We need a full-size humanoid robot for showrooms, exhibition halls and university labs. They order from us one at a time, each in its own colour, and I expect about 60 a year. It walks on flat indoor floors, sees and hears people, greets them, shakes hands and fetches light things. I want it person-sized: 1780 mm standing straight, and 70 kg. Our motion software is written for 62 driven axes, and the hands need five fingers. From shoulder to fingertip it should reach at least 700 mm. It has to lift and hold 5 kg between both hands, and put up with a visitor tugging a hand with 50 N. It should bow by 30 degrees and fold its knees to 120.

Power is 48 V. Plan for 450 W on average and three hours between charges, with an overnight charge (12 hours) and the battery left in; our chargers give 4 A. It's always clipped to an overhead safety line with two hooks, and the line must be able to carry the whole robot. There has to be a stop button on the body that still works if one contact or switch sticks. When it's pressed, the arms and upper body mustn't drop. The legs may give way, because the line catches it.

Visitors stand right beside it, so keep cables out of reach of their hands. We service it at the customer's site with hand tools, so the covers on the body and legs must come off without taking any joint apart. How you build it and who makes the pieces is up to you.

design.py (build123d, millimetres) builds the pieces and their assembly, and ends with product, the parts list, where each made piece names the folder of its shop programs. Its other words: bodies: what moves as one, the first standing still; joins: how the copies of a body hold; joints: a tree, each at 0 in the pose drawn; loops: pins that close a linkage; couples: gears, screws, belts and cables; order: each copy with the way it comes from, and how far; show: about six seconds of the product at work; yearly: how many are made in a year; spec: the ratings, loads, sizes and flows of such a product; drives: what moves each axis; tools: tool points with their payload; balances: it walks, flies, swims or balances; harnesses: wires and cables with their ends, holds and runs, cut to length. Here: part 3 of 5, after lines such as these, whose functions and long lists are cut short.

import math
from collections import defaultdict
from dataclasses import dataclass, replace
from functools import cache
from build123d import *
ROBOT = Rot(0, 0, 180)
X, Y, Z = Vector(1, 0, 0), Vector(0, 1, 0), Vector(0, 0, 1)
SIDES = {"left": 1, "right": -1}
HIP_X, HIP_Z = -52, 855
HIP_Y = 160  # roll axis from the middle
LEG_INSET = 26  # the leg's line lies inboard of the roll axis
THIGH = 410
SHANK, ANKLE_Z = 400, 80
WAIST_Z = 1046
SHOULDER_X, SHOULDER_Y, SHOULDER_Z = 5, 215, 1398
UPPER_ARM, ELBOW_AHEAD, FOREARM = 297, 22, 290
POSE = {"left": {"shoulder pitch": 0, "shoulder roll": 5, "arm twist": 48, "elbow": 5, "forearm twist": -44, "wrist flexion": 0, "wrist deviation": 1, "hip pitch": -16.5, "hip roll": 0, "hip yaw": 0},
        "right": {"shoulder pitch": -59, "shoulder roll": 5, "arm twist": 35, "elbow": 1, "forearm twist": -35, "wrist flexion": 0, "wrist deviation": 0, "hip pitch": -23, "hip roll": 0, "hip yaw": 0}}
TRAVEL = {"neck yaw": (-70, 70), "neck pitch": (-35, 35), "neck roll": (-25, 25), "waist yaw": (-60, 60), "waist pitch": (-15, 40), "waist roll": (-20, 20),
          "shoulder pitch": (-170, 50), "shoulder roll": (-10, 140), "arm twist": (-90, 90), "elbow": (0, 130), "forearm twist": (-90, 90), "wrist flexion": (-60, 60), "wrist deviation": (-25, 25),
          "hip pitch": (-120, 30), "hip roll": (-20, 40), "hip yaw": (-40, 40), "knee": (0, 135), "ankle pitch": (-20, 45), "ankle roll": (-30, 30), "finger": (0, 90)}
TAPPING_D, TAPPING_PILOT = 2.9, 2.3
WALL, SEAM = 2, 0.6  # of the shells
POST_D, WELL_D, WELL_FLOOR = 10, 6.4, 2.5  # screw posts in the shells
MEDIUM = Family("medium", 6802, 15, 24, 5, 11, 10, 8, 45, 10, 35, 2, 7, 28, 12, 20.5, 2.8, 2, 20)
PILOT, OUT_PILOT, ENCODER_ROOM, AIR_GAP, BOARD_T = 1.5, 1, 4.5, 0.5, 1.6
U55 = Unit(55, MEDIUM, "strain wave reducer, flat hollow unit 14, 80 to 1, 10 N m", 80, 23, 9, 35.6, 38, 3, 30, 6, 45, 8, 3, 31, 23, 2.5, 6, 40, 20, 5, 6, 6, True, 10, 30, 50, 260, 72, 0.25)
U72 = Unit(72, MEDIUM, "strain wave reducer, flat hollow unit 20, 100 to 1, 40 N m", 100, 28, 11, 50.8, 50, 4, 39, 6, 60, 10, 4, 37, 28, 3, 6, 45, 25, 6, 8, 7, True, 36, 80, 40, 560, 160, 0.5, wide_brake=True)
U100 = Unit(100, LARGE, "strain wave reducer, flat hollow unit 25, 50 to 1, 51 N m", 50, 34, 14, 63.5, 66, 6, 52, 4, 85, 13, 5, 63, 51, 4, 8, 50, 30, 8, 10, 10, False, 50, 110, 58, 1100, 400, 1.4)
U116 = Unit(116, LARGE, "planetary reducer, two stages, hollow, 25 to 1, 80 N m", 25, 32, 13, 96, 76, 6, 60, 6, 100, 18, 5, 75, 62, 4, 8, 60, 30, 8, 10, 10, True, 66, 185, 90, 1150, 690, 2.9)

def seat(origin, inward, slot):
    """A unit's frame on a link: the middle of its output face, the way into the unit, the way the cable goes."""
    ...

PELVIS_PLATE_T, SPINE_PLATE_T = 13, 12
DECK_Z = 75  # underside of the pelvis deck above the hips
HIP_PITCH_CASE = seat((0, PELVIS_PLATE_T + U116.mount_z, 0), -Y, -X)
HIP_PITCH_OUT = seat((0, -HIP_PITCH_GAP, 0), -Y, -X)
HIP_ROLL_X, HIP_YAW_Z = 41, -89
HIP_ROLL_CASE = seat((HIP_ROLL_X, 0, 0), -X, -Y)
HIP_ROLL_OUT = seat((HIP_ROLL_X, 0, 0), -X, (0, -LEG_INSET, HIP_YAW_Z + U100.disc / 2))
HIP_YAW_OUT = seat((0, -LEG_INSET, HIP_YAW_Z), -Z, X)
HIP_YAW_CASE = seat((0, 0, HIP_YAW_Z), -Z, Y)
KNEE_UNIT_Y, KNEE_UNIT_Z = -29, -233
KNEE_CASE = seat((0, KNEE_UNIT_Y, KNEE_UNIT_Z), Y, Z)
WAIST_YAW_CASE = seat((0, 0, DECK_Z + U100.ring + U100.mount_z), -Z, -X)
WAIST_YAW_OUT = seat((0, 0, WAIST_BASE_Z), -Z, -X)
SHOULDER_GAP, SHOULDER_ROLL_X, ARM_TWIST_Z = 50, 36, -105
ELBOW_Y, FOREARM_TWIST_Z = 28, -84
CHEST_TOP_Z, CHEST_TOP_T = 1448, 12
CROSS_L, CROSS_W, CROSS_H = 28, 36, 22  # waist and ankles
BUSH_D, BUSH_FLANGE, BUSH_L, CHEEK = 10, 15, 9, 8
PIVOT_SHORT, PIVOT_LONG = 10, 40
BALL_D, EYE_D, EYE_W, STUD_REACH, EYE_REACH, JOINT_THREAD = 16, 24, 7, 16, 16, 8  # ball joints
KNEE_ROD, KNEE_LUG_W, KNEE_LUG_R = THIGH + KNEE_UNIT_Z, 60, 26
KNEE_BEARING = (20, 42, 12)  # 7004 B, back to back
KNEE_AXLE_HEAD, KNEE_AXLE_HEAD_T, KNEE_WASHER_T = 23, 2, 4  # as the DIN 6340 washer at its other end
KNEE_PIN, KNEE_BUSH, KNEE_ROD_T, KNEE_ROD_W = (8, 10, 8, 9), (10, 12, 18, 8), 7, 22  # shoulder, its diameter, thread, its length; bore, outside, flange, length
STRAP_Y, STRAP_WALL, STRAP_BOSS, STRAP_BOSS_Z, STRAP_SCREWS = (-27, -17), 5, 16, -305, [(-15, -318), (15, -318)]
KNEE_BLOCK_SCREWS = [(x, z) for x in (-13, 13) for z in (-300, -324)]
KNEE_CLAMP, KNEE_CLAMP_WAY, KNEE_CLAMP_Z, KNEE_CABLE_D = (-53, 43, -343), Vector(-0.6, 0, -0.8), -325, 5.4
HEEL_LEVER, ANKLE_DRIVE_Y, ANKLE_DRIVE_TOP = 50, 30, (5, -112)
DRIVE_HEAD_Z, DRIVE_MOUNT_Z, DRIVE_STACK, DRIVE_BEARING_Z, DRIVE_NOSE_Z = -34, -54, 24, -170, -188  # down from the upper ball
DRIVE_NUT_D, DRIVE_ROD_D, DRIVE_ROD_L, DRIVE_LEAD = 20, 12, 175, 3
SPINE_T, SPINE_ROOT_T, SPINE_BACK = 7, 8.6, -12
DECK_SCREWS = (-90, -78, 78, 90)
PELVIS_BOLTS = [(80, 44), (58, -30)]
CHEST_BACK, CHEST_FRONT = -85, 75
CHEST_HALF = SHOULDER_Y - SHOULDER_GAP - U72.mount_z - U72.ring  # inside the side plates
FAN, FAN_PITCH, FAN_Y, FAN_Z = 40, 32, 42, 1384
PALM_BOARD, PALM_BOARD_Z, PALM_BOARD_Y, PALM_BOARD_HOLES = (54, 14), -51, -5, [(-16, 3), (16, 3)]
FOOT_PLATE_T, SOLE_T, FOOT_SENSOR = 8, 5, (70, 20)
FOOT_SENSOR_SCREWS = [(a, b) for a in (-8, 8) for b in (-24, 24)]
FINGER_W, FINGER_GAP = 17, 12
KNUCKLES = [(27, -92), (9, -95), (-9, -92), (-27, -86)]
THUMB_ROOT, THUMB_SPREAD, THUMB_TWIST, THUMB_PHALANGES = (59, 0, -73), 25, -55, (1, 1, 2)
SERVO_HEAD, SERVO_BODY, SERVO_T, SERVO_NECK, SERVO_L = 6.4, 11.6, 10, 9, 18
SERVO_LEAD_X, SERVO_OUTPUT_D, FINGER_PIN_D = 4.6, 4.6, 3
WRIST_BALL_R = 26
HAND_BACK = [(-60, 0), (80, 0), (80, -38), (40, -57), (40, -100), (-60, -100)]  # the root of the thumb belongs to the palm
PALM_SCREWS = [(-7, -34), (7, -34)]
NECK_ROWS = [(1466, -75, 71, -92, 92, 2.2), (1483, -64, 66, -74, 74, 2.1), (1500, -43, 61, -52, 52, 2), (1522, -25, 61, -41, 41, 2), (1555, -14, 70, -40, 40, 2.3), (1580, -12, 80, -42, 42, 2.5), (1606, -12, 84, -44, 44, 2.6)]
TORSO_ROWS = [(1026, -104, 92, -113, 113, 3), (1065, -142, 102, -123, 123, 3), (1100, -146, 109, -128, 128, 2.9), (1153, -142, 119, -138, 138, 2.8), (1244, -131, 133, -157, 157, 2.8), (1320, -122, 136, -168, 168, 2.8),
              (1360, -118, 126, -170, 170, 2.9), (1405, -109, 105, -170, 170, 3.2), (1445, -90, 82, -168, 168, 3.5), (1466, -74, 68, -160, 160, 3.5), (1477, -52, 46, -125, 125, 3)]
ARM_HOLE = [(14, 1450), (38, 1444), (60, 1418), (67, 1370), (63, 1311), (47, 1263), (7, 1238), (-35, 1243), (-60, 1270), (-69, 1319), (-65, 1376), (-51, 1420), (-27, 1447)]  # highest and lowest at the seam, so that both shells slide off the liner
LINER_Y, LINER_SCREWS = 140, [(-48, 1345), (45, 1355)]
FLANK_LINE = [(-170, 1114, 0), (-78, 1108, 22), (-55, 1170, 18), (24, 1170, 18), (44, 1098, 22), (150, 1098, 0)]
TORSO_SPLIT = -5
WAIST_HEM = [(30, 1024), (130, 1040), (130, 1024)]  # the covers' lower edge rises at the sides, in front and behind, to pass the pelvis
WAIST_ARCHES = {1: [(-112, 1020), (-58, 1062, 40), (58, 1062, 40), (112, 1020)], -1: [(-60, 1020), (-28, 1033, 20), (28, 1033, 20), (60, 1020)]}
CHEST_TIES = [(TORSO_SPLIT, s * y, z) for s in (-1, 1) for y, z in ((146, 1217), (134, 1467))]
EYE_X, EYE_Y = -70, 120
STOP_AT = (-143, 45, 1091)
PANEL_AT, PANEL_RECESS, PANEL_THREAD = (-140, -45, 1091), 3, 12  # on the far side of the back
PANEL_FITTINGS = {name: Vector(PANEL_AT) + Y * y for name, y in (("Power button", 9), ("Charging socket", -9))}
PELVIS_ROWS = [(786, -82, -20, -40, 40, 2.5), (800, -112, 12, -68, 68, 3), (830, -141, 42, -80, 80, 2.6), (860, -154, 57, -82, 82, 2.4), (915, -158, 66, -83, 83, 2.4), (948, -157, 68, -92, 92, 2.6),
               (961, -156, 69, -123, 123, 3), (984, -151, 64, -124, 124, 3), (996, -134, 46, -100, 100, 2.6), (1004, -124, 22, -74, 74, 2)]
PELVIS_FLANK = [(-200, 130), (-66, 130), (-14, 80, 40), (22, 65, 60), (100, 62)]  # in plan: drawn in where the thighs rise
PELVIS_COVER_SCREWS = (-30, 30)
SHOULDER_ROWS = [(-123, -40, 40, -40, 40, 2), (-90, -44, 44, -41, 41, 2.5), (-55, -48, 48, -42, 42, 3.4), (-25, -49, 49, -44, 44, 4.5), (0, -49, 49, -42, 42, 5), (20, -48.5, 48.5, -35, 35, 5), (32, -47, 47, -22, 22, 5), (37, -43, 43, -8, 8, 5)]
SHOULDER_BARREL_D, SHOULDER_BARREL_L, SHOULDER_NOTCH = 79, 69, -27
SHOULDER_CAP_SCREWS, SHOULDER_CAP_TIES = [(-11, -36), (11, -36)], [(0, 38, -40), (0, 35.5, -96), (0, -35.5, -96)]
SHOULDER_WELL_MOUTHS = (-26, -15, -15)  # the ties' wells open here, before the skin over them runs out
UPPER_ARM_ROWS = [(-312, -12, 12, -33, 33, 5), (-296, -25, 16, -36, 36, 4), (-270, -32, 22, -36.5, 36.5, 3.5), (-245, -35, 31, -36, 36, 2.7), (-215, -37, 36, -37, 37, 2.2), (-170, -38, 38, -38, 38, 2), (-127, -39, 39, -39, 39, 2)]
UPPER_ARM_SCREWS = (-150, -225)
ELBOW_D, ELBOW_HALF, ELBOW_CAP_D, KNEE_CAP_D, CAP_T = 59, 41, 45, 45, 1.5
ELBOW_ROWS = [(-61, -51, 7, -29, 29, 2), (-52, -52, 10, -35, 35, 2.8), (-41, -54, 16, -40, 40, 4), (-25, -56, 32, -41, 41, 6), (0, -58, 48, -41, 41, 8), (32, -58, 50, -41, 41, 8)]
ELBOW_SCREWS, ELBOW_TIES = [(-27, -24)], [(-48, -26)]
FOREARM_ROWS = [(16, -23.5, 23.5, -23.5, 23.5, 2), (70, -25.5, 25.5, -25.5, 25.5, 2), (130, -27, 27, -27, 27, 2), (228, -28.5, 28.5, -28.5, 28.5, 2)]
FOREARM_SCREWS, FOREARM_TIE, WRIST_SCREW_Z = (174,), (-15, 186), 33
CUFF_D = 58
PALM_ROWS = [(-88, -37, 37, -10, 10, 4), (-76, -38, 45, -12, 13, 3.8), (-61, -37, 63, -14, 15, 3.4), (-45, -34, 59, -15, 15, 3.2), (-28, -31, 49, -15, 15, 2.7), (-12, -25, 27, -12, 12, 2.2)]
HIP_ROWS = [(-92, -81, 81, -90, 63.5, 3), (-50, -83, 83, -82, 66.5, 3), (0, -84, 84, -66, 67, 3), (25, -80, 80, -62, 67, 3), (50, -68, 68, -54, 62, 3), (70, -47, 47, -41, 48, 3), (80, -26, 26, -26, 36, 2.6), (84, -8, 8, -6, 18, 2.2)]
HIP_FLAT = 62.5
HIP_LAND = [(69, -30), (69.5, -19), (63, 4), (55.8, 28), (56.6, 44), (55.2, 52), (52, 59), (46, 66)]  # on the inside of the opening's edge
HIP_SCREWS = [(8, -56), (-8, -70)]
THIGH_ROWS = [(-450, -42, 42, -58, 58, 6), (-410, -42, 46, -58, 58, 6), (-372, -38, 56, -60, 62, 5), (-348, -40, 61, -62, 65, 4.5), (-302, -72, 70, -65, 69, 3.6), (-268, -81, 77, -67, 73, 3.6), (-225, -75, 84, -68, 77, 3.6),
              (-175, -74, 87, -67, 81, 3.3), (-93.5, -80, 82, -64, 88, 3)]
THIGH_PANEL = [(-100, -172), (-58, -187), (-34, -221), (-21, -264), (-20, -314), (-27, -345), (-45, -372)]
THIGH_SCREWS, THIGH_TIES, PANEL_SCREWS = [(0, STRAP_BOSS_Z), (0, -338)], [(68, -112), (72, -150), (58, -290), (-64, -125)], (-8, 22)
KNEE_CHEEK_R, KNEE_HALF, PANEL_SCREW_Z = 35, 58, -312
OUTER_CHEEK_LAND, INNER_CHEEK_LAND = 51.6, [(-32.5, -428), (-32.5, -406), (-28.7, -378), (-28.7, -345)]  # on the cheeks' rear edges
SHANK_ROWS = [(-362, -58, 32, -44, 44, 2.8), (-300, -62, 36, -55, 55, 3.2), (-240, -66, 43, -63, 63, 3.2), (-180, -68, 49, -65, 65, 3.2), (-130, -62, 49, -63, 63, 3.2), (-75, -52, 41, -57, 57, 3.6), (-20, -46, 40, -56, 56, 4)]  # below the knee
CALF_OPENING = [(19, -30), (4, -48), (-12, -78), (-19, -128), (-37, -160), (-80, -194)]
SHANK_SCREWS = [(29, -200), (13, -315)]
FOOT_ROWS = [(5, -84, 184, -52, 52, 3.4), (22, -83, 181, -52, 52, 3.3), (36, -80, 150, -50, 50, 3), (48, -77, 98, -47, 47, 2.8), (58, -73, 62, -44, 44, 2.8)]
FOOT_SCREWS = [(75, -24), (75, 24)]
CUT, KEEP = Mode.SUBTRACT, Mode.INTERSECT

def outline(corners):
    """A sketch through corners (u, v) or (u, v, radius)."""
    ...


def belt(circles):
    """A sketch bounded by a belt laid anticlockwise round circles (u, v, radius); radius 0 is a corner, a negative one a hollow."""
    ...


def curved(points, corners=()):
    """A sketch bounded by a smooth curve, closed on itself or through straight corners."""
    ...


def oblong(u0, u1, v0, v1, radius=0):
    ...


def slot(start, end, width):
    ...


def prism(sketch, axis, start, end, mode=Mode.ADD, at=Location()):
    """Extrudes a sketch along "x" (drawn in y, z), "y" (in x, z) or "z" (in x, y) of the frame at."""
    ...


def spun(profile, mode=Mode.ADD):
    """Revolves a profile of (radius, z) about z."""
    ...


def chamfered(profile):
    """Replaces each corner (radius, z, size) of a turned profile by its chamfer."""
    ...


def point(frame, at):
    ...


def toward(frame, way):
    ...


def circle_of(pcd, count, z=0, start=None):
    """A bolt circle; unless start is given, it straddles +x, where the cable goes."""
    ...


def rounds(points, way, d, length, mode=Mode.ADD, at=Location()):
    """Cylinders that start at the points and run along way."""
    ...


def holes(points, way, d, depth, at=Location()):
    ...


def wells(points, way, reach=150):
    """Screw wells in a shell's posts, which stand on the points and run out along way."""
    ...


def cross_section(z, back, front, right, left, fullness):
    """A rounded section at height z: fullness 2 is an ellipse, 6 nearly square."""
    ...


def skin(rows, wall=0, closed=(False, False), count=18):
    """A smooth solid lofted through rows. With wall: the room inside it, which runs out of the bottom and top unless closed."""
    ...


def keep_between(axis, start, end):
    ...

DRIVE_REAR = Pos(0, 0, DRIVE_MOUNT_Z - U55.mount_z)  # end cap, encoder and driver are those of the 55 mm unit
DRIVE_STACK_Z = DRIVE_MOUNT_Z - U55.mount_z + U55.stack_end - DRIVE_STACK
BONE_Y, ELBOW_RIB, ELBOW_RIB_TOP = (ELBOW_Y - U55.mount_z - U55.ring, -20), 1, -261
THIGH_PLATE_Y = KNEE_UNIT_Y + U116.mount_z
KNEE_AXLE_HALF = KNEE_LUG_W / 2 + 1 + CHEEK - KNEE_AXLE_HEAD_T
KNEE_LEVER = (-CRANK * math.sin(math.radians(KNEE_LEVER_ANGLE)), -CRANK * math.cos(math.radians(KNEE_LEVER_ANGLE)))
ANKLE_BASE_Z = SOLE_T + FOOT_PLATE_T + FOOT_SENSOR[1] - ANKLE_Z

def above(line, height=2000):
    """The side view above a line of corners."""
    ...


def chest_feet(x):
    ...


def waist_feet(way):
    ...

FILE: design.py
@cache
def torso():
    with BuildPart() as room:
        add(skin(TORSO_ROWS, WALL + 0.5, (False, True), 44))
        holes(chest_feet(CHEST_FRONT), X, POST_D, 150)
        holes(chest_feet(CHEST_BACK), -X, POST_D, 150)
        holes([Vector(p) + X * 14 for p in CHEST_TIES], -X, POST_D, 150)
        for way in (-1, 1):
            holes(waist_feet(way), X * way, POST_D, 150)
    with BuildPart() as shell:
        add(skin(TORSO_ROWS, count=44))
        add(room.part, mode=CUT)
        prism(curved(ARM_HOLE), "y", -200, 200, CUT)
        z, back, front, right, left, fullness = NECK_ROWS[0]
        extrude(Face(cross_section(z - SEAM, back - SEAM, front + SEAM, right - SEAM, left + SEAM, fullness)), 20, dir=Z, mode=CUT)
        wells(waist_feet(1), X)
        wells(chest_feet(CHEST_BACK) + waist_feet(-1) + CHEST_TIES, -X)
        holes(CHEST_TIES, X, TAPPING_PILOT, 8.5)
    return shell.part


def make_chest_shell():
    with BuildPart() as chest:
        add(torso())
        keep_between("x", TORSO_SPLIT, 200)
        prism(above(FLANK_LINE), "y", -200, 200, KEEP)
    return chest.part


def make_back_shell():
    with BuildPart() as back:
        add(torso())
        keep_between("x", -200, TORSO_SPLIT)
        prism(above(FLANK_LINE), "y", -200, 200, KEEP)
        z = CHEST_TOP_Z - CHEST_TOP_T / 2
        with BuildSketch() as openings:
            with Locations((-EYE_Y, z), (EYE_Y, z)):
                SlotOverall(38, 21)
            with Locations((-FAN_Y, FAN_Z), (FAN_Y, FAN_Z)):  # air outlets
                with GridLocations(0, 7, 1, 5):
                    SlotOverall(FAN, 3.5)
        prism(openings.sketch, "x", -200, EYE_X + 5, CUT)
    return back.part


def make_waist_cover(way):
    with BuildPart() as cover:
        add(torso())
        keep_between("x", TORSO_SPLIT + way * SEAM / 2, way * 200)
        prism(above(FLANK_LINE), "y", -200, 200, CUT, Pos(0, 0, -SEAM))
        prism(outline(WAIST_ARCHES[way]), "x", HIP_X + 40 * way, 200 * way, CUT)
        for s in (-1, 1):
            prism(outline([(s * y, z) for y, z in WAIST_HEM]), "x", -200, 200, CUT)
        if way < 0:
            rounds([STOP_AT, Vector(PANEL_AT) - X * PANEL_RECESS], X, 38, 8)
            holes([PANEL_AT], -X, 35, 14)
            holes(PANEL_FITTINGS.values(), X, PANEL_THREAD + 0.3, 10)
            holes([STOP_AT], -X, 35, 10)
            holes([STOP_AT], X, 16.3, 10)
    return cover.part


@cache
def make_arm_hole_liner():
    """The left one: a black dish round the shoulder, with the air inlet."""
    feet = [(x, CHEST_HALF + U72.ring, z) for x, z in LINER_SCREWS]
    middle = Vector(sum(x for x, _ in ARM_HOLE), sum(z for _, z in ARM_HOLE)) / len(ARM_HOLE)
    inset = lambda by: curved([tuple(Vector(p) - (Vector(p) - middle).normalized() * by)[:2] for p in ARM_HOLE])
    with BuildPart() as liner:
        prism(inset(SEAM), "y", LINER_Y, 200)
        add(skin(TORSO_ROWS, count=44), mode=KEEP)
        prism(inset(SEAM + WALL), "y", LINER_Y + WALL, 200, CUT)
        rounds(feet, Y, POST_D, LINER_Y - feet[0][1])
        wells(feet, Y)
        holes([(SHOULDER_X, LINER_Y, SHOULDER_Z)], Y, U72.od + 2, WALL)
        with BuildSketch() as inlet:
            with Locations((0, 1295)):
                with GridLocations(12, 0, 7, 1):
                    SlotOverall(60, 4, rotation=90)
        prism(inlet.sketch, "y", LINER_Y, LINER_Y + WALL, CUT)
    return liner.part


def pelvis_feet(way):
    return [(HIP_X + 97 * way, y, HIP_Z + DECK_Z + U100.ring / 2) for y in PELVIS_COVER_SCREWS]


def pelvis_plan(wall=0):
    half = [(x - wall / 2, y - wall, *radius) for x, y, *radius in PELVIS_FLANK]
    prism(outline([*half, *((x, -y, *radius) for x, y, *radius in reversed(half))]), "z", 0, WAIST_Z, KEEP)


@cache
def pelvis_shell():
    with BuildPart() as room:
        add(skin(PELVIS_ROWS, WALL + 0.5, (True, True), 40))
        pelvis_plan(WALL + 0.5)
        for way in (-1, 1):
            holes(pelvis_feet(way), X * way, POST_D, 60)
    with BuildPart() as shell:
        add(skin(PELVIS_ROWS, count=40))
        pelvis_plan()
        add(room.part, mode=CUT)
        holes([(HIP_X, -150, HIP_Z)], Y, U116.od + 3, 300)
        holes([(HIP_X, 0, HIP_Z + DECK_Z)], Z, U100.od + 2, 100)
        for way in (-1, 1):
            wells(pelvis_feet(way), X * way)
            prism(oblong(HIP_X - 50, HIP_X + 80, 34 * way, 120 * way, 22), "z", 0, HIP_Z - 20, CUT)  # the thigh swings in here
    return shell.part


def make_pelvis_cover(way):
    with BuildPart() as cover:
        add(pelvis_shell())
        keep_between("x", HIP_X + way * SEAM / 2, way * 300)
    return cover.part


def half_shell(whole, side, ties, axis="y"):
    """One half of a limb's shell; on the side -1 the screws that draw the halves together go in, on the other they bite."""
    way = {"x": X, "y": Y}[axis]
    with BuildPart() as half:
        add(whole)
        keep_between(axis, 0, 300 * side)
        if side < 0:
            wells(ties, -way)
        else:
            holes(ties, way, TAPPING_PILOT, 8.5)
    return half.part


def across(points, y=0):
    return [(x, y, z) for x, z in points]


SHOULDER_FEET = [(SHOULDER_ROLL_X + U72.disc, y, z) for y, z in SHOULDER_CAP_SCREWS]


@cache
def shoulder_cap():
    half = SHOULDER_BARREL_L / 2 + 1
    with BuildPart() as room:
        add(skin(SHOULDER_ROWS, WALL, (False, True), 22))
        holes(SHOULDER_FEET, X, POST_D, 20)
        holes([Vector(p) - X * 60 for p in SHOULDER_CAP_TIES], X, POST_D, 74)
    with BuildPart() as cap:
        add(skin(SHOULDER_ROWS, count=22))
        add(room.part, mode=CUT)
        prism(oblong(-half, half, SHOULDER_NOTCH, 80, 22), "y", 0, 60, CUT)
        prism(oblong(-half, half, -47, 80, 4), "y", -60, 0, CUT)
        holes([(-half, 0, 0)], X, SHOULDER_BARREL_D + 2, 2 * half)
        wells(SHOULDER_FEET, X)
        for x, (_, y, z) in zip(SHOULDER_WELL_MOUTHS, SHOULDER_CAP_TIES):
            prism(slot((x, z), (-60, z), WELL_D - 0.4), "y", *sorted((y, 2 * y)), CUT)
    return cap.part


def make_shoulder_cap(side):
    return half_shell(shoulder_cap(), side, SHOULDER_CAP_TIES, "x")


def make_shoulder_barrel():
    with BuildPart() as barrel:
        rounds([(-SHOULDER_BARREL_L / 2, 0, 0)], X, SHOULDER_BARREL_D, SHOULDER_BARREL_L)
        chamfer(barrel.edges().filter_by(GeomType.CIRCLE), 1.5)
        holes([(-SHOULDER_BARREL_L / 2, 0, 0)], X, U72.od + 0.2, SHOULDER_BARREL_L)
        prism(outline([(0, 0), (-8, 60), (-60, 60), (-60, -60), (-8, -60)]), "x", -40, SHOULDER_ROLL_X - U72.mount_z + 0.5, CUT)
        prism(oblong(-60, 0, -12, 12), "x", -40, 40, CUT)
    return barrel.part


def elbow_cheek(more=0):
    return belt([(0, 0, ELBOW_D / 2 + more), (-42, -26, 12 + more), (-46, -75, 10 + more), (-6, -75, 10 + more)])


@cache
def upper_arm_shell():
    end, start = ELBOW_Y - 2, 4.2 - ELBOW_HALF
    axis = (ELBOW_AHEAD, start, -UPPER_ARM)
    with BuildPart() as room:
        add(skin(UPPER_ARM_ROWS, WALL, (True, False)))
        holes([(0, BONE_Y[0], z) for z in UPPER_ARM_SCREWS], -Y, POST_D, 30)
        holes([(0, BONE_Y[1], z) for z in UPPER_ARM_SCREWS], Y, POST_D - 2, 70)
    with BuildPart() as shell:
        add(skin(UPPER_ARM_ROWS))
        rounds([axis], Y, ELBOW_D, end - start)
        add(room.part, mode=CUT)
        holes([axis], Y, U55.od + 0.6, 80)
        prism(outline([(0, -275), (20, -275), (20, -268.5), (14, -265), (14.5, ELBOW_RIB_TOP + 0.5), (0, ELBOW_RIB_TOP + 0.5)]), "y", BONE_Y[0] - ELBOW_RIB - 0.2, BONE_Y[1], CUT)
        prism(elbow_cheek(1), "y", end, 60, CUT, Pos(ELBOW_AHEAD, 0, -UPPER_ARM))
    return shell.part


def make_upper_arm_shell(side):
    """The screws go in through the half on the frame's side and through the frame, and bite in the other half's long posts."""
    feet = [(0, BONE_Y[side > 0], z) for z in UPPER_ARM_SCREWS]
    with BuildPart() as half:
        add(upper_arm_shell())
        keep_between("y", 0, 100 * side)
        if side < 0:
            holes([(0, BONE_Y[1] - 1, z) for z in UPPER_ARM_SCREWS], Y, POST_D, 30)
            wells(feet, -Y)
        else:
            rounds(feet, Y, POST_D - 2, -BONE_Y[1])
            holes(feet, Y, TAPPING_PILOT, 9)
    return half.part


@cache
def elbow_fork():
    feet = across(ELBOW_SCREWS, ELBOW_Y + U55.disc)
    with BuildPart() as room:
        add(skin(ELBOW_ROWS, WALL))
        prism(elbow_cheek(-WALL), "y", 3.2 - ELBOW_HALF, ELBOW_HALF - 3.2, KEEP)
        holes(feet, Y, POST_D, 10)
        holes(across(ELBOW_TIES, -60), Y, POST_D - 1, 60 + ELBOW_Y - 2)
    with BuildPart() as fork:
        add(skin(ELBOW_ROWS))
        prism(elbow_cheek(), "y", -60, 60, KEEP)
        add(room.part, mode=CUT)
        prism(outline([(-80, -19), (-20, -19), (0, -30), (60, -36), (60, 60), (-80, 60)]), "y", 3.4 - ELBOW_HALF, ELBOW_Y - 1.2, CUT)
        holes([(0, 3.4 - ELBOW_HALF, 0)], Y, ELBOW_D + 2, ELBOW_HALF + ELBOW_Y - 4.6)
        wells(feet, Y)
        for s in (-1, 1):
            holes([(0, s * (ELBOW_HALF - 1), 0)], Y * s, ELBOW_CAP_D + 0.4, 5)
    return fork.part


def make_elbow_fork(side):
    return half_shell(elbow_fork(), side, across(ELBOW_TIES))


def joint_cap_profile():
    return chamfered([(0, 0), (ELBOW_CAP_D / 2, 0), (ELBOW_CAP_D / 2, CAP_T, 0.5), (0, CAP_T)])


def make_joint_cap():
    """On both sides of the elbows and knees."""
    with BuildPart() as cap:
        spun(joint_cap_profile())
    return cap.part


FOREARM_FEET = [(0, SPINE_BACK, z) for z in FOREARM_SCREWS]


@cache
def forearm_shell():
    with BuildPart() as room:
        add(skin(FOREARM_ROWS, WALL - 0.4, count=8))
        holes(FOREARM_FEET, -Y, POST_D - 1, 20)
        holes(across([FOREARM_TIE], -40), Y, POST_D - 1, 80)
        for s in (-1, 1):
            holes([(0, 4.5 * s, WRIST_SCREW_Z)], Y * s, POST_D - 1, 30)
    with BuildPart() as shell:
        add(skin(FOREARM_ROWS, count=8))
        add(room.part, mode=CUT)
        wells(FOREARM_FEET, -Y)
    return shell.part


def make_forearm_shell(side):
    return half_shell(forearm_shell(), side, [*across([FOREARM_TIE]), (0, 4.5 * side, WRIST_SCREW_Z)])


def make_cuff():
    """Half of the socket in which the heel of the hand turns; it comes off with its forearm shell."""
    end, r = FOREARM_ROWS[0][0], FOREARM_ROWS[0][2]
    with BuildPart() as cuff:
        spun([(r + 0.2, 3), (CUFF_D / 2, 3), (CUFF_D / 2 - 0.5, end), (r + 2.5, end + 4), (r + 0.2, end + 4)])
        Sphere(WRIST_BALL_R + 0.7, rotation=(0, 0, -90), mode=CUT)
        keep_between("y", 0.1, CUFF_D)
    return cuff.part


DIGIT_ROOTS = [Pos(x, 0, z) for x, z in KNUCKLES] + [Pos(THUMB_ROOT) * Rot(0, -THUMB_SPREAD, 0) * Rot(0, 0, THUMB_TWIST)]


def servo_pocket(at):
    """The bed of a finger servo whose output lies at the frame's origin."""
    prism(oblong(-SERVO_BODY / 2 - 0.1, SERVO_BODY / 2 + 0.1, -SERVO_T / 2 - 0.1, SERVO_T / 2 + 0.1), "z", -2, SERVO_L, CUT, at)


@cache
def palm():
    with BuildPart() as hand:
        add(skin(PALM_ROWS, count=14))
        Sphere(WRIST_BALL_R, rotation=(0, 0, 100))
        keep_between("z", -100, -2)
        prism(oblong(-FINGER_W / 2, FINGER_W / 2, -9, 9, 5), "z", 5, SERVO_L + 6, at=DIGIT_ROOTS[4])
        Sphere(WRIST_BALL_R - 1.7, mode=CUT)
        prism(outline([(-14, -14), (-15, -30), (-29, -43), (-32, -67), (-17, -67), (-17, -73), (35, -73), (39, -58), (52, -52), (52, -42), (26, -22), (14, -14)]), "y", -7, 6, CUT)
        rounds(across(PALM_SCREWS, -8), Y, POST_D - 1, 16)
        prism(oblong(-14, 14, -41, -20), "y", -2, 2, CUT)
        rounds([(x, -8, PALM_BOARD_Z + z) for x, z in PALM_BOARD_HOLES], Y, 5, 8 + PALM_BOARD_Y)
        for root in DIGIT_ROOTS:
            prism(oblong(-FINGER_W / 2 - (6 if root is DIGIT_ROOTS[3] else 0.8), FINGER_W / 2 + (12 if root in (DIGIT_ROOTS[0], DIGIT_ROOTS[4]) else 0.8), -32, 20), "z", -30, SERVO_NECK + 0.5, CUT, root)
            servo_pocket(root)
            prism(oblong(-SERVO_BODY / 2 - 0.8, SERVO_BODY / 2 + 0.8, -4.5, 4.5), "z", SERVO_L - 1, SERVO_L + 11, CUT, root)
    return hand.part


@cache
def make_palm(side):
    """The left hand's palm (-1) and back (1), which close on the palm frame's tongue."""
    with BuildPart() as half:
        add(palm())
        prism(outline(HAND_BACK), "y", 0, 50, KEEP if side > 0 else CUT)
        if side < 0:
            wells(across(PALM_SCREWS, -2), -Y)
            holes([(x, PALM_BOARD_Y, PALM_BOARD_Z + z) for x, z in PALM_BOARD_HOLES], -Y, 1.7, 6)
        else:
            holes(across(PALM_SCREWS, 2), Y, TAPPING_PILOT, 8.5)
    return half.part


def make_phalanx(length, tip=False, twist=0):
    """Its fork turns about x at z = 0; the next servo is bonded in its far end, turned by twist."""
    w, r = FINGER_W / 2, 8.5
    end = -length if tip else SERVO_NECK + 0.5 - length
    with BuildPart() as phalanx:
        if tip:
            add(skin([(end, -2.5, 2.5, -3, 1, 2), (end + 2.5, -5.5, 5.5, -5.5, 4.5, 2.2), (end + 8, -7.8, 7.8, -7.3, 7, 2.8), (-7, -w, w, -8, 8, 4), (9, -w, w, -8, 8, 5)], count=12))
        else:
            prism(oblong(-w, w, -r, r, 4.5), "z", end, 9)
        prism(belt([(0, 0, 7), (-7, -7, 0), (-10, -12, 0), (-10, -60, 0), (10, -60, 0), (10, -8, 0)]), "x", -20, 20, KEEP)
        prism(oblong(-SERVO_HEAD / 2 - 0.4, FINGER_GAP / 2, -20, 20), "z", -6.5, 20, CUT)  # the thick cheek takes the pin, the leads pass beside the thin one
        holes([(0, 0, 0)], -X, FINGER_PIN_D, FINGER_W)
        if not tip:
            far = Pos(0, 0, -length) * Rot(0, 0, twist)
            prism(outline([(5.1, 0), (7, 1), (r, 5), (r, SERVO_NECK + 1), (5.1, SERVO_NECK + 1)]), "x", -SERVO_HEAD / 2, SERVO_HEAD / 2, at=far)  # knuckle guard
            servo_pocket(far)
            prism(oblong(0, FINGER_GAP / 2, -4, 4), "z", SERVO_L - length, 0, CUT)  # way for the leads
    return phalanx.part


HIP_FEET = [(HIP_ROLL_X + U116.disc, y, z) for y, z in HIP_SCREWS]


def make_hip_shell():
    """Open toward the pelvis, so that the leg can swing in under it."""
    with BuildPart() as room:
        add(skin(HIP_ROWS, WALL, (False, True), 22))
        keep_between("y", -200, HIP_FLAT - WALL)
        holes(HIP_FEET, X, POST_D, 60)
    with BuildPart() as shell:
        add(skin(HIP_ROWS, count=22))
        keep_between("y", -200, HIP_FLAT)
        add(room.part, mode=CUT)
        prism(outline([(-4, 100), (-52, 30, 30), (-54, -66, 12), (-76, -96), (-120, -96), (-120, 100)]), "x", -100, 100, CUT)
        prism(outline([(0, 0), (-16, 100), (-120, 100), (-120, -70), (-46, -70)]), "x", -49, 45, CUT)
        prism(outline([*HIP_LAND, *((-x, z) for x, z in reversed(HIP_LAND))]), "y", -120, -26, CUT)
        wells(HIP_FEET, X)
    return shell.part


THIGH_FEET = across(THIGH_SCREWS, -KNEE_LUG_W / 2)
PANEL_FEET = [(-24, y, PANEL_SCREW_Z) for y in PANEL_SCREWS]


@cache
def thigh_shell():
    with BuildPart() as room:
        add(skin(THIGH_ROWS, WALL, count=22))
        holes(THIGH_FEET, -Y, POST_D, 60)
        holes(PANEL_FEET, -X, POST_D, 80)
        holes(across(THIGH_TIES, -100), Y, POST_D, 200)
        for s in (-1, 1):
            holes([(0, s * (KNEE_HALF - 3), -THIGH)], Y * s, KNEE_CAP_D + 4, 10)
    with BuildPart() as shell:
        add(skin(THIGH_ROWS, count=22))
        add(room.part, mode=CUT)
        prism(belt([(0, -THIGH, KNEE_CHEEK_R), (70, -398, 0), (120, -398, 0), (120, 0, 0), (-120, 0, 0), (-120, -356, 0), (-32, -356, 0)]), "y", -120, 120, KEEP)
        prism(outline([(-5, -460), (-5, -340), (-25, -296), (-57, -296), (-57, -460)]), "y", -54.5, -38, CUT)  # the knee's rod swings out here
        prism(oblong(-42, 42, -400, -328, 10), "x", -100, -20, CUT)  # the shank folds in here
        prism(oblong(30, 53, -358, -318, 5), "x", -100, -22, CUT)  # for the cable clamp
        prism(outline([(-46, -92), (-80, -92), (-80, -106)]), "x", -100, 100, CUT)  # passes under the hip pitch unit
        wells(THIGH_FEET, -Y)
        wells(PANEL_FEET, -X)
        for s in (-1, 1):
            holes([(0, s * (KNEE_HALF - 1), -THIGH)], Y * s, KNEE_CAP_D + 0.4, 10)
    return shell.part


def panel_side():
    return curved(THIGH_PANEL, [(THIGH_PANEL[0][0], THIGH_PANEL[-1][1])])


@cache
def make_thigh_shell(side):
    """The left thigh's outer (1) and inner (-1) shell."""
    with BuildPart() as front:
        add(thigh_shell())
        prism(panel_side(), "y", -120, 120, CUT)
        (_, low), *_, (_, high) = INNER_CHEEK_LAND
        prism(oblong(-50, -28, low, high), "y", 0, OUTER_CHEEK_LAND, CUT)
        prism(outline([*INNER_CHEEK_LAND, (-50, high), (-50, low)]), "y", -120, 0, CUT)
    return half_shell(front.part, side, across(THIGH_TIES))


@cache
def make_thigh_panel():
    with BuildPart() as panel:
        add(thigh_shell())
        prism(panel_side(), "y", -120, 120, KEEP, Pos(-SEAM, 0, -SEAM / 2))
    return panel.part


@cache
def shank_shell():
    shin = ANKLE_DRIVE_Y - STUD_REACH
    with BuildPart() as room:
        add(skin(SHANK_ROWS, WALL))
        for s in (-1, 1):
            holes(across(SHANK_SCREWS, s * shin), Y * s, POST_D - 1, 70)
    with BuildPart() as shell:
        add(skin(SHANK_ROWS))
        add(room.part, mode=CUT)
        prism(outline([*CALF_OPENING, (-80, 0), (CALF_OPENING[0][0], 0)]), "y", -100, 100, CUT)
        holes([(0, -100, 0)], Y, 2 * KNEE_CHEEK_R + 4, 200)
        prism(oblong(-100, -22, -400, -318, 20), "y", -100, 100, CUT)  # the push rods swing out here
    return shell.part


def make_shank_shell(side):
    return half_shell(shank_shell(), side, across(SHANK_SCREWS, side * (ANKLE_DRIVE_Y - STUD_REACH)))


FOOT_FEET = [(*p, SOLE_T + FOOT_PLATE_T) for p in FOOT_SCREWS]


def make_foot_cover():
    with BuildPart() as room:
        add(skin(FOOT_ROWS, WALL, count=40))
        holes(FOOT_FEET, Z, POST_D, 60)
    with BuildPart() as cover:
        add(skin(FOOT_ROWS, count=40))
        add(room.part, mode=CUT)
        wells(FOOT_FEET, Z)
    return cover.part


# ================================================================ where each copy lies, what it moves with, and when it goes in
PLACES, BODIES = defaultdict(list), defaultdict(list)
JOINS, JOINTS, COUPLES, LOOPS, DRIVES, TOOLS, ORDER = [], [], [], [], [], [], []
COVERS, TORSO_COVERS = [], []  # steps that wait until the legs, or the whole robot, are built: these shells come off with nothing else undone
FRAMES, NAMED = {}, {}  # each body's frame; the copies that the wiring refers to
FLIP, BACKWARD = Rot(180, 0, 0), Rot(0, 0, 180)


def put(piece, body, place):
    PLACES[piece].append(place)
    BODIES[body].append(name := f"{piece}-{len(PLACES[piece])}")
    return name


def step(steps, names, way, travel):
    steps.append({"put": names, "from": way, "travel": travel} if steps is COVERS or steps is TORSO_COVERS or any("put" in s for s in steps) else {"put": names})


def fit(steps, piece, body, place, way=Z, travel=100, join=None):
    """One copy, which comes from way in its own frame."""
    step(steps, [name := put(piece, body, place)], toward(place, way), travel)
    if join:
        JOINS.append([name, *join])
    return name


def fit_group(steps, name, group, way, travel=120):
    steps.append({"group": name, "steps": group})
    step(steps, ["@" + name], way, travel)


def facing(frame, at, way):
    return frame * Plane(at, z_dir=way).location


def fasten(steps, piece, body, frame, points, way, travel=30):
    """Screws whose heads bear on the points and look along way."""
    step(steps, names := [put(piece, body, facing(frame, p, way)) for p in points], toward(frame, way), travel)
    return names


def screws(steps, d, length, body, frame, points, way):
    return fasten(steps, f"Screw M{d}x{length}", body, frame, points, way, length + 8)


def shell_screws(steps, body, frame, feet, way, piece="Screw M3x8"):
    fasten(steps, piece, body, frame, [Vector(p) + way * WELL_FLOOR for p in feet], way, 90)


def hinge(name, on, moves, at, axis, travel=None, angle=0):
    """An axis through at, both in the frame of the body on; gives the frame of the body that moves."""
    JOINTS.append({"name": name, "type": "hinge", "on": on, "moves": moves, "at": point(FRAMES[on], at), "axis": toward(FRAMES[on], axis)})
    if travel:
        JOINTS[-1]["range"] = [round(t - angle, 1) for t in TRAVEL[travel]]
    FRAMES[moves] = FRAMES[on] * Pos(at) * Location((0, 0, 0), tuple(axis), angle)
    return FRAMES[moves]


def shared(joints, rated, peak, speed, gain):
    """Two like drives work two joints together, pushing the same way for one and against each other for the other."""
    return {"joint": joints[0], "with": joints[1], "rated": round(2 * rated * gain, 1), "peak": round(2 * peak * gain, 1), "speed": round(speed / gain)}  # each states the pair's rating, with the levers square to their rods; less toward the ends of the travel


def pushed(joints, rated, peak, speed, lever):
    """The same for two linear drives on that lever."""
    return shared(joints, rated, peak, math.degrees(speed / 1000), lever / 1000)


def bearing(steps, size, place, outer_body, inner_body, way, outer_seat, inner_seat):
    rings = [put(f"Bearing {size} outer ring", outer_body, place), put(f"Bearing {size} inner ring", inner_body, place)]
    step(steps, rings, toward(place, way), 130)
    JOINS.extend([ring, held, "press"] for ring, held in zip(rings, (outer_seat, inner_seat)) if held)
    return rings


def motor_encoder(steps, u, at, rotor, shaft):
    fit(steps, f"Motor encoder ring {u.family.name}", rotor, at * Pos(0, 0, u.board_z), join=(shaft, "press"))


def driver(steps, name, u, at, case, output=None, tube=None):
    f = u.family
    if tube:
        fit(steps, f"Output encoder ring {f.name}", output, at * Pos(0, 0, u.board_z - 3), join=(tube, "glue"))
    if u.wide_brake:
        fit(steps, "Driver seat", case, at * Pos(0, 0, u.board_z - ENCODER_ROOM))
    board = fit(steps, f"Driver board {f.name}", case, at * Pos(0, 0, u.board_z))
    screws(steps, f.board_screw, 10 if u.wide_brake else 6, case, at, circle_of(2 * f.ledge, 2, u.board_z + BOARD_T, 45), Z)
    NAMED[name] = {"unit": u, "at": at, "board": board}

def rotary_unit(steps, name, u, case, case_seat, output, output_seat, drives=None):
    """Builds the unit of that joint on the bench and bolts its case to the frame; the seats are in the product's frame.

    Rear bearing, brake disc and encoder ring are pressed on while the bare shaft stands on the anvil; one stepped ram then presses shaft and end cap home together.
    drives: what differs in its drive if it works another joint through a crank and rod.
    """
    f, at, rotor, bench, spindle = u.family, case_seat, f"{name} rotor", [], []
    joint = next(j for j in JOINTS if j["name"] == name)
    fixed_gear, slow_gear, fast_gear = u.gears
    housing = fit(bench, f"Housing {u.od}", case, at)
    front = bearing(bench, f.bearing, at * Pos(0, 0, u.reducer_l + 1 - f.bearing_w), case, rotor, Z, housing, None)
    stator = fit(bench, f"Stator {u.od}", case, at * Pos(0, 0, u.stack_z), join=(housing, "glue"))
    shaft = fit(spindle, f"Rotor shaft {u.od}", rotor, at, join=(front[1], "press"))
    magnets = fit(spindle, f"Rotor {u.od}", rotor, at * Pos(0, 0, u.stack_z), join=(shaft, "glue"))
    rear = bearing(spindle, f.bearing, at * Pos(0, 0, u.floor_z - 1 - f.bearing_w), case, rotor, Z, None, shaft)
    JOINS.append([rear[0], fit(spindle, f"End cap {u.od}", case, at, join=(housing, "press")), "glue"])
    brake, size = None, u.brake_size
    if u.brake:
        brake, disc = put(f"Brake body {size.name}", case, at * Pos(0, 0, u.floor_z)), put(f"Brake disc {size.name}", rotor, at * Pos(0, 0, u.floor_z))
        step(spindle, [brake, disc], toward(at, Z), 30)
        JOINS.append([disc, shaft, "press"])
        screws(spindle, f.board_screw, 6, case, at, circle_of(size.brake_pcd + 3, 2, u.floor_z + 3, 135), Z)
    motor_encoder(spindle, u, at, rotor, shaft)
    fit_group(bench, f"{name} spindle", spindle, toward(at, Z))
    gears = [put(u.rings[0], case, at), put(fixed_gear, case, at), put(u.rings[1], output, output_seat),
             put(slow_gear, output, output_seat), put(fast_gear, rotor, at)]
    step(bench, gears, toward(at, -Z), 60)
    JOINS.append([gears[4], shaft, "press"])
    screws(bench, u.tie_screw, u.lock_l, case, at, circle_of(u.tie_pcd, u.tie_count, u.reducer_l + 2 * u.tie_screw - u.lock_l, 0), -Z)
    tube = fit(bench, f"Cable tube {u.od}", output, at * Pos(0, 0, 2), join=(gears[2], "glue"))
    driver(bench, name, u, at, case, output, tube)
    NAMED[name].update(out=output_seat, stator=stator, brake=brake, windings=u.stack_end + u.winding)
    fit_group(steps, f"{name} unit", bench, toward(at, -Z), 110)
    screws(steps, u.tie_screw, u.tie_l, case, at, circle_of(u.tie_pcd, u.tie_count, u.mount_z + u.ring), Z)
    JOINTS.append({"name": rotor, "type": "hinge", "on": case, "moves": rotor, "at": at.position, "axis": joint["axis"]})
    COUPLES.append({"follows": rotor, "drive": name, "ratio": u.ratio if u.planetary else -u.ratio, "between": [gears[4], gears[3]], "unit": True})
    DRIVES.append({"joint": name, "by": [stator, magnets], "rated": u.rated, "peak": u.peak, "speed": 6 * u.rpm, "brake": u.brake, **(drives or {})})


def bolt_output(steps, u, body, at, flush=True):
    length = {3: 8, 4: 10, 6: 14}[u.out_screw] if flush else 12
    screws(steps, u.out_screw, length, body, at, circle_of(u.out_pcd, u.out_count, (u.out_screw + 0.2) * flush - u.disc), -Z)


def bushes(steps, body, frame, seats, held, piece="Flanged bush"):
    for at, way in seats:
        fit(steps, piece, body, facing(frame, at, way), Z, 12, (held, "press"))


def fit_cross(steps, name, fork_body, fork):
    """The cross of a waist or ankle, on its two pitch screws."""
    frame, bench, gap = FRAMES[name], [], CROSS_W / 2 + 1
    bushes(steps, fork_body, frame, [((0, s * gap, 0), -Y * s) for s in (-1, 1)], fork)
    bushes(bench, name, frame, [((s * CROSS_L / 2, 0, 0), X * s) for s in (-1, 1)], fit(bench, "Cross", name, frame))
    fit_group(steps, name, bench, toward(frame, X), 40)
    for s in (-1, 1):
        fasten(steps, "Shoulder screw 8x10", name, frame, [(0, s * (CROSS_W / 2 + PIVOT_SHORT), 0)], Y * s)


def strut(top, bottom, stud):
    """The frame of a rod between two balls: z runs up it, y lies near the studs' line."""
    up = (top - bottom).normalized()
    return Plane(top, x_dir=stud.cross(up), z_dir=up).location


def ball_joint(steps, eye_body, eye_place, stud_body, stud):
    step(steps, [put("Ball joint eye", eye_body, eye_place), put("Ball joint stud", stud_body, facing(Location(), eye_place.position, stud))], toward(eye_place, Z), 20)


def linear_joints(name, on, pushes, top, bottom):
    up = (top - bottom).normalized()
    JOINTS.append({"name": f"{name} ball", "type": "ball", "on": on, "moves": name, "at": top, "axis": up})
    JOINTS.append({"name": name, "type": "slide", "on": name, "moves": f"{name} rod", "at": bottom, "axis": -up})
    LOOPS.append({"between": [f"{name} rod", pushes], "type": "ball", "at": bottom, "axis": up})


def build_pelvis():
    frame = FRAMES["pelvis"] = ROBOT * Pos(HIP_X, 0, HIP_Z)
    for side, s in SIDES.items():
        yoke = hinge(f"{side} hip pitch", "pelvis", f"{side} hip yoke", (0, s * HIP_Y, 0), Y, "hip pitch", POSE[side]["hip pitch"])
        half, turn = [], Rot(0, 0, 90 - 90 * s)
        NAMED[f"{side} pelvis plate"] = fit(half, "Pelvis plate", "pelvis", frame * turn)
        rotary_unit(half, f"{side} hip pitch", U116, "pelvis", frame * turn * HIP_PITCH_CASE, f"{side} hip yoke", yoke * turn * HIP_PITCH_OUT)
        fit_group(ORDER, f"{side} pelvis half", half, toward(frame, Y * s))
    for turn in (Location(), BACKWARD):
        screws(ORDER, 4, 25, "pelvis", frame * turn, across(PELVIS_BOLTS, PELVIS_PLATE_T), Y)
    base, deck, top = hinge("waist yaw", "pelvis", "waist base", (0, 0, WAIST_Z - HIP_Z), Z, "waist yaw"), [], DECK_Z + U100.ring
    NAMED["deck"] = fit(deck, "Pelvis deck", "pelvis", frame)
    rotary_unit(deck, "waist yaw", U100, "pelvis", frame * WAIST_YAW_CASE, "waist base", base * WAIST_YAW_OUT)
    fit_group(ORDER, "pelvis deck", deck, Z)
    screws(ORDER, 5, 20, "pelvis", frame, [(x, s * PELVIS_PLATE_T / 2, top) for x in DECK_SCREWS for s in (-1, 1)], Z)
    NAMED["inertial unit"] = fit(ORDER, "Inertial unit", "pelvis", frame * Pos(68, 27, top))
    screws(ORDER, 3, 8, "pelvis", frame, [(x, 27, top + 2.5) for x in (54, 82)], Z)
    for piece, way in (("Pelvis cover front", 1), ("Pelvis cover rear", -1)):
        fit(COVERS, piece, "pelvis", ROBOT, X * way, 150)
        shell_screws(COVERS, "pelvis", ROBOT, pelvis_feet(way), X * way)


def ankle_drive(steps, side, which, s):
    name, shank, foot, bench = f"{side} ankle {which} drive", f"{side} shank", f"{side} foot", []
    rod, rotor, stud = f"{name} rod", f"{name} rotor", toward(FRAMES[shank], Y * s)
    top, bottom = point(FRAMES[shank], (ANKLE_DRIVE_TOP[0], s * ANKLE_DRIVE_Y, ANKLE_DRIVE_TOP[1])), point(FRAMES[foot], (-HEEL_LEVER, s * ANKLE_DRIVE_Y, 0))
    at = strut(top, bottom, toward(FRAMES[shank], Y))
    end, rear = at * Pos(0, 0, -(top - bottom).length), at * DRIVE_REAR
    housing = fit(bench, "Ankle drive housing", name, at)
    fit(bench, "Guide bush", name, at * Pos(0, 0, DRIVE_NOSE_Z), -Z, 30, (housing, "press"))
    lower = bearing(bench, 71804, at * Pos(0, 0, DRIVE_BEARING_Z), name, rotor, Z, None, None)
    JOINS.append([lower[0], housing, "glue"])
    stator = fit(bench, "Ankle stator", name, at * Pos(0, 0, DRIVE_STACK_Z), join=(housing, "glue"))
    nut, screw = put("Roller screw nut", rotor, at), put("Roller screw rod", rod, end)
    spindle = [{"put": [nut, screw]}]
    JOINS.append([nut, lower[1], "glue"])
    magnets = fit(spindle, "Ankle rotor", rotor, at * Pos(0, 0, DRIVE_STACK_Z), join=(nut, "glue"))
    upper = bearing(spindle, 71802, rear * Pos(0, 0, U55.floor_z - 1 - MEDIUM.bearing_w), name, rotor, Z, None, nut)
    JOINS.append([upper[0], fit(spindle, "End cap 55", name, rear, join=(housing, "press")), "glue"])
    motor_encoder(spindle, U55, rear, rotor, nut)
    fit_group(bench, f"{name} spindle", spindle, toward(at, Z), 260)
    driver(bench, name, U55, rear, name)
    NAMED[name].update(stator=stator, brake=None, windings=U55.stack_end + U55.winding)
    fit(bench, "Ankle drive head", name, at)
    screws(bench, U55.tie_screw, 30, name, at, circle_of(U55.tie_pcd, U55.tie_count, DRIVE_MOUNT_Z + 12), Z)
    NAMED[name].update(cell=fit(bench, "Load cell", name, at), top=at)
    ball_joint(bench, name, at, shank, stud)
    ball_joint(bench, rod, end * Rot(0, 180, 0), foot, toward(FRAMES[foot], Y * s))
    fit_group(steps, name, bench, stud, 60)
    linear_joints(name, shank, foot, top, bottom)
    JOINTS.append({"name": rotor, "type": "hinge", "on": name, "moves": rotor, "at": top, "axis": toward(at, Z)})
    COUPLES.append({"follows": rotor, "drive": name, "ratio": 360 / DRIVE_LEAD, "between": [nut, screw], "unit": True})
    pitches = which == "outer"
    DRIVES.append({"by": [stator, magnets], **pushed((f"{side} ankle pitch", f"{side} ankle roll")[::1 if pitches else -1], 1000, 1500, 200, HEEL_LEVER if pitches else ANKLE_DRIVE_Y)})


def build_leg(side, s):
    pose, turn = POSE[side], Rot(0, 0, 90 - 90 * s)  # the right hip is the left one turned round
    yoke, hip, thigh, shank, cross, foot, crank, rod = (f"{side} {n}" for n in ("hip yoke", "hip", "thigh", "shank", "ankle cross", "foot", "knee crank", "knee rod"))
    roll, pitch = math.radians(pose["hip roll"]), math.radians(pose["hip pitch"])
    lean = math.degrees(math.acos(((HIP_Z - ANKLE_Z - LEG_INSET * math.sin(roll)) / math.cos(roll) - THIGH * math.cos(pitch)) / SHANK))  # of the shank, with the sole on the floor
    bend = lean - pose["hip pitch"]
    hinge(f"{side} hip roll", yoke, hip, (0, 0, 0), X * s, "hip roll", pose["hip roll"])
    hinge(f"{side} hip yaw", hip, thigh, (0, -s * LEG_INSET, 0), Z * s, "hip yaw", pose["hip yaw"])
    hinge(f"{side} knee", thigh, shank, (0, 0, -THIGH), Y, "knee", bend)
    hinge(crank, thigh, crank, (0, 0, KNEE_UNIT_Z), Y, angle=bend)
    hinge(f"{side} ankle pitch", shank, cross, (0, 0, -SHANK), -Y, "ankle pitch", lean)
    hinge(f"{side} ankle roll", cross, foot, (0, 0, 0), X * s, "ankle roll", -pose["hip roll"])
    at_yoke, at_hip, at_thigh, at_shank, at_foot = FRAMES[yoke] * turn, FRAMES[hip] * turn, FRAMES[thigh] * turn, FRAMES[shank], FRAMES[foot]
    NAMED[yoke] = fit(ORDER, "Hip yoke", yoke, at_yoke, Y)
    bolt_output(ORDER, U116, yoke, at_yoke * HIP_PITCH_OUT)
    rotary_unit(ORDER, f"{side} hip roll", U116, yoke, at_yoke * HIP_ROLL_CASE, hip, at_hip * HIP_ROLL_OUT)

    leg, crank_seat = [], FRAMES[crank] * seat((0, s * KNEE_UNIT_Y, 0), Y * s, (KNEE_LEVER[0], 0, KNEE_LEVER[1]))
    NAMED[thigh] = fit(leg, "Thigh frame", thigh, at_thigh)
    rotary_unit(leg, f"{side} hip yaw", U100, thigh, at_thigh * HIP_YAW_CASE, hip, at_hip * HIP_YAW_OUT)
    JOINTS[-1]["axis"] = -JOINTS[-1]["axis"]  # this unit's case rides on the link that it turns
    rotary_unit(leg, crank, U116, thigh, at_thigh * KNEE_CASE, crank, crank_seat, {"joint": f"{side} knee"})
    NAMED[hip] = fit(leg, "Hip bracket", hip, at_hip, Z)
    bolt_output(leg, U100, hip, at_hip * HIP_YAW_OUT)
    fit_group(ORDER, thigh, leg, toward(at_hip, X))
    bolt_output(ORDER, U116, hip, at_hip * HIP_ROLL_OUT)
    fit(ORDER, "Knee crank", crank, crank_seat, -Z, 40)
    bolt_output(ORDER, U116, crank, crank_seat)

    knee, lug, half = [], [], KNEE_LUG_W / 2
    NAMED[shank] = fit(knee, "Shank frame", shank, at_shank)
    block = fit(lug, "Knee block", thigh, at_thigh)
    seated = lambda k: bearing(lug, 7004, facing(at_shank, (0, k * (half - KNEE_BEARING[2]), 0), Y * k), thigh, shank, Z, block, None)[1]
    rings = [seated(-1)]
    fit(lug, "Knee spacer", shank, facing(at_shank, (0, 0, 0), Y))
    rings.append(seated(1))
    fit_group(knee, f"{side} knee block", lug, toward(at_thigh, Z))
    step(knee, [put("Knee shim", shank, facing(at_shank, (0, k * half, 0), Y * k)) for k in (-1, 1)], toward(at_shank, X), 50)
    axle = fit(knee, "Knee axle", shank, at_axle := facing(at_shank, (0, 0, 0), Y * s), -Z, join=(NAMED[shank], "press"))
    fit(knee, "Knee washer", shank, at_axle * Pos(0, 0, KNEE_AXLE_HALF), Z, 20)
    screws(knee, 8, 16, shank, at_axle, [(0, 0, KNEE_AXLE_HALF + KNEE_WASHER_T)], Z)
    JOINS.extend([ring, axle, "press"] for ring in rings)
    fit_group(ORDER, f"{side} knee", knee, toward(at_thigh, -Z))
    fit(ORDER, "Knee strap", thigh, at_thigh, -Y, 30)
    screws(ORDER, 4, 16, thigh, at_thigh, across(STRAP_SCREWS, STRAP_Y[0]), -Y)
    screws(ORDER, 5, 20, thigh, at_thigh, across(KNEE_BLOCK_SCREWS, THIGH_PLATE_Y + U116.ring), Y)
    NAMED[f"{side} knee clamp"] = fit(ORDER, "Knee cable clamp", thigh, clamp := FRAMES[thigh] * Pos(0, s * KNEE_CLAMP[1], 0), -X, 40)
    screws(ORDER, 3, 8, thigh, clamp, [(-27, 0, KNEE_CLAMP_Z)], -X)
    link, inner = [], -s * (half + 1 + CHEEK)
    pins = [point(FRAMES[body], (KNEE_LEVER[0], inner - 1.05 * s, KNEE_LEVER[1])) for body in (crank, shank)]
    at_rod = Plane(pins[0], x_dir=pins[1] - pins[0], z_dir=toward(at_thigh, -Y)).location
    bushes(link, rod, at_rod, [((x, 0, KNEE_ROD_T), Z) for x in (0, KNEE_ROD)], fit(link, "Knee rod", rod, at_rod), "Knee bush")
    for body, x in ((crank, 0), (shank, KNEE_ROD)):
        fit(ORDER, "Thrust washer", body, at_rod * Pos(x, 0, -1.05), Z, 20)
    fit_group(ORDER, rod, link, toward(at_thigh, -Y), 30)
    for body, x in ((crank, 0), (shank, KNEE_ROD)):
        fasten(ORDER, "Shoulder screw 10x8", body, at_rod, [(x, 0, KNEE_PIN[0] - 0.05)], Z)
    JOINTS.append({"name": rod, "type": "hinge", "on": crank, "moves": rod, "at": pins[0], "axis": toward(at_shank, Y)})
    LOOPS.append({"between": [rod, shank], "at": pins[1], "axis": toward(at_shank, Y)})

    fit_cross(ORDER, cross, shank, NAMED[shank])
    sole, floor = [], at_foot * Pos(0, 0, -ANKLE_Z)
    plate = fit(sole, "Foot plate", foot, floor)
    NAMED[f"{side} foot sensor"] = fit(sole, "Foot force sensor", foot, floor * Pos(0, 0, SOLE_T + FOOT_PLATE_T))
    screws(sole, 5, 12, foot, floor, [(b, a, SOLE_T + 5.2) for a, b in FOOT_SENSOR_SCREWS], -Z)
    fit(sole, "Sole", foot, floor, -Z, 30, (plate, "glue"))
    NAMED[foot] = fit(sole, "Ankle bracket", foot, at_foot)
    screws(sole, 5, 20, foot, at_foot, [(*p, ANKLE_BASE_Z + 8) for p in FOOT_SENSOR_SCREWS], Z)
    fit(sole, "Foot cover", foot, floor)
    shell_screws(sole, foot, floor, FOOT_FEET, Z)
    fit_group(ORDER, foot, sole, -Z, 60)
    fasten(ORDER, "Shoulder screw 8x40", foot, at_foot, [(PIVOT_LONG - CROSS_L / 2 - 1, 0, 0)], X, 60)
    for which, k in (("outer", s), ("inner", -s)):
        ankle_drive(ORDER, side, which, k)

    fit(COVERS, "Hip shell", hip, at_hip, Y)
    shell_screws(COVERS, hip, at_hip, HIP_FEET, X)
    handed = lambda points: [(x, s * y, z) for x, y, z in points]
    inner = fit(COVERS, f"Thigh shell inner {side}", thigh, FRAMES[thigh], -Y * s, 75)
    shell_screws(COVERS, thigh, FRAMES[thigh], handed(THIGH_FEET), -Y * s)
    outer = fit(COVERS, f"Thigh shell outer {side}", thigh, FRAMES[thigh], Y * s)
    shell_screws(COVERS, thigh, FRAMES[thigh], across(THIGH_TIES), -Y * s, "Shell screw")
    for half, k in ((inner, -1), (outer, 1)):
        fit(COVERS, "Joint cap", thigh, facing(at_thigh, (0, k * (KNEE_HALF - 1), -THIGH), Y * k), Z, 10, (half, "glue"))
    fit(COVERS, f"Thigh panel {side}", thigh, FRAMES[thigh], -X)
    shell_screws(COVERS, thigh, FRAMES[thigh], handed(PANEL_FEET), -X)
    for piece, k in (("Shank shell left half", 1), ("Shank shell right half", -1)):
        fit(COVERS, piece, shank, at_shank, Y * k, 70)
    shell_screws(COVERS, shank, at_shank, across(SHANK_SCREWS, STUD_REACH - ANKLE_DRIVE_Y), -Y, "Shell screw long")
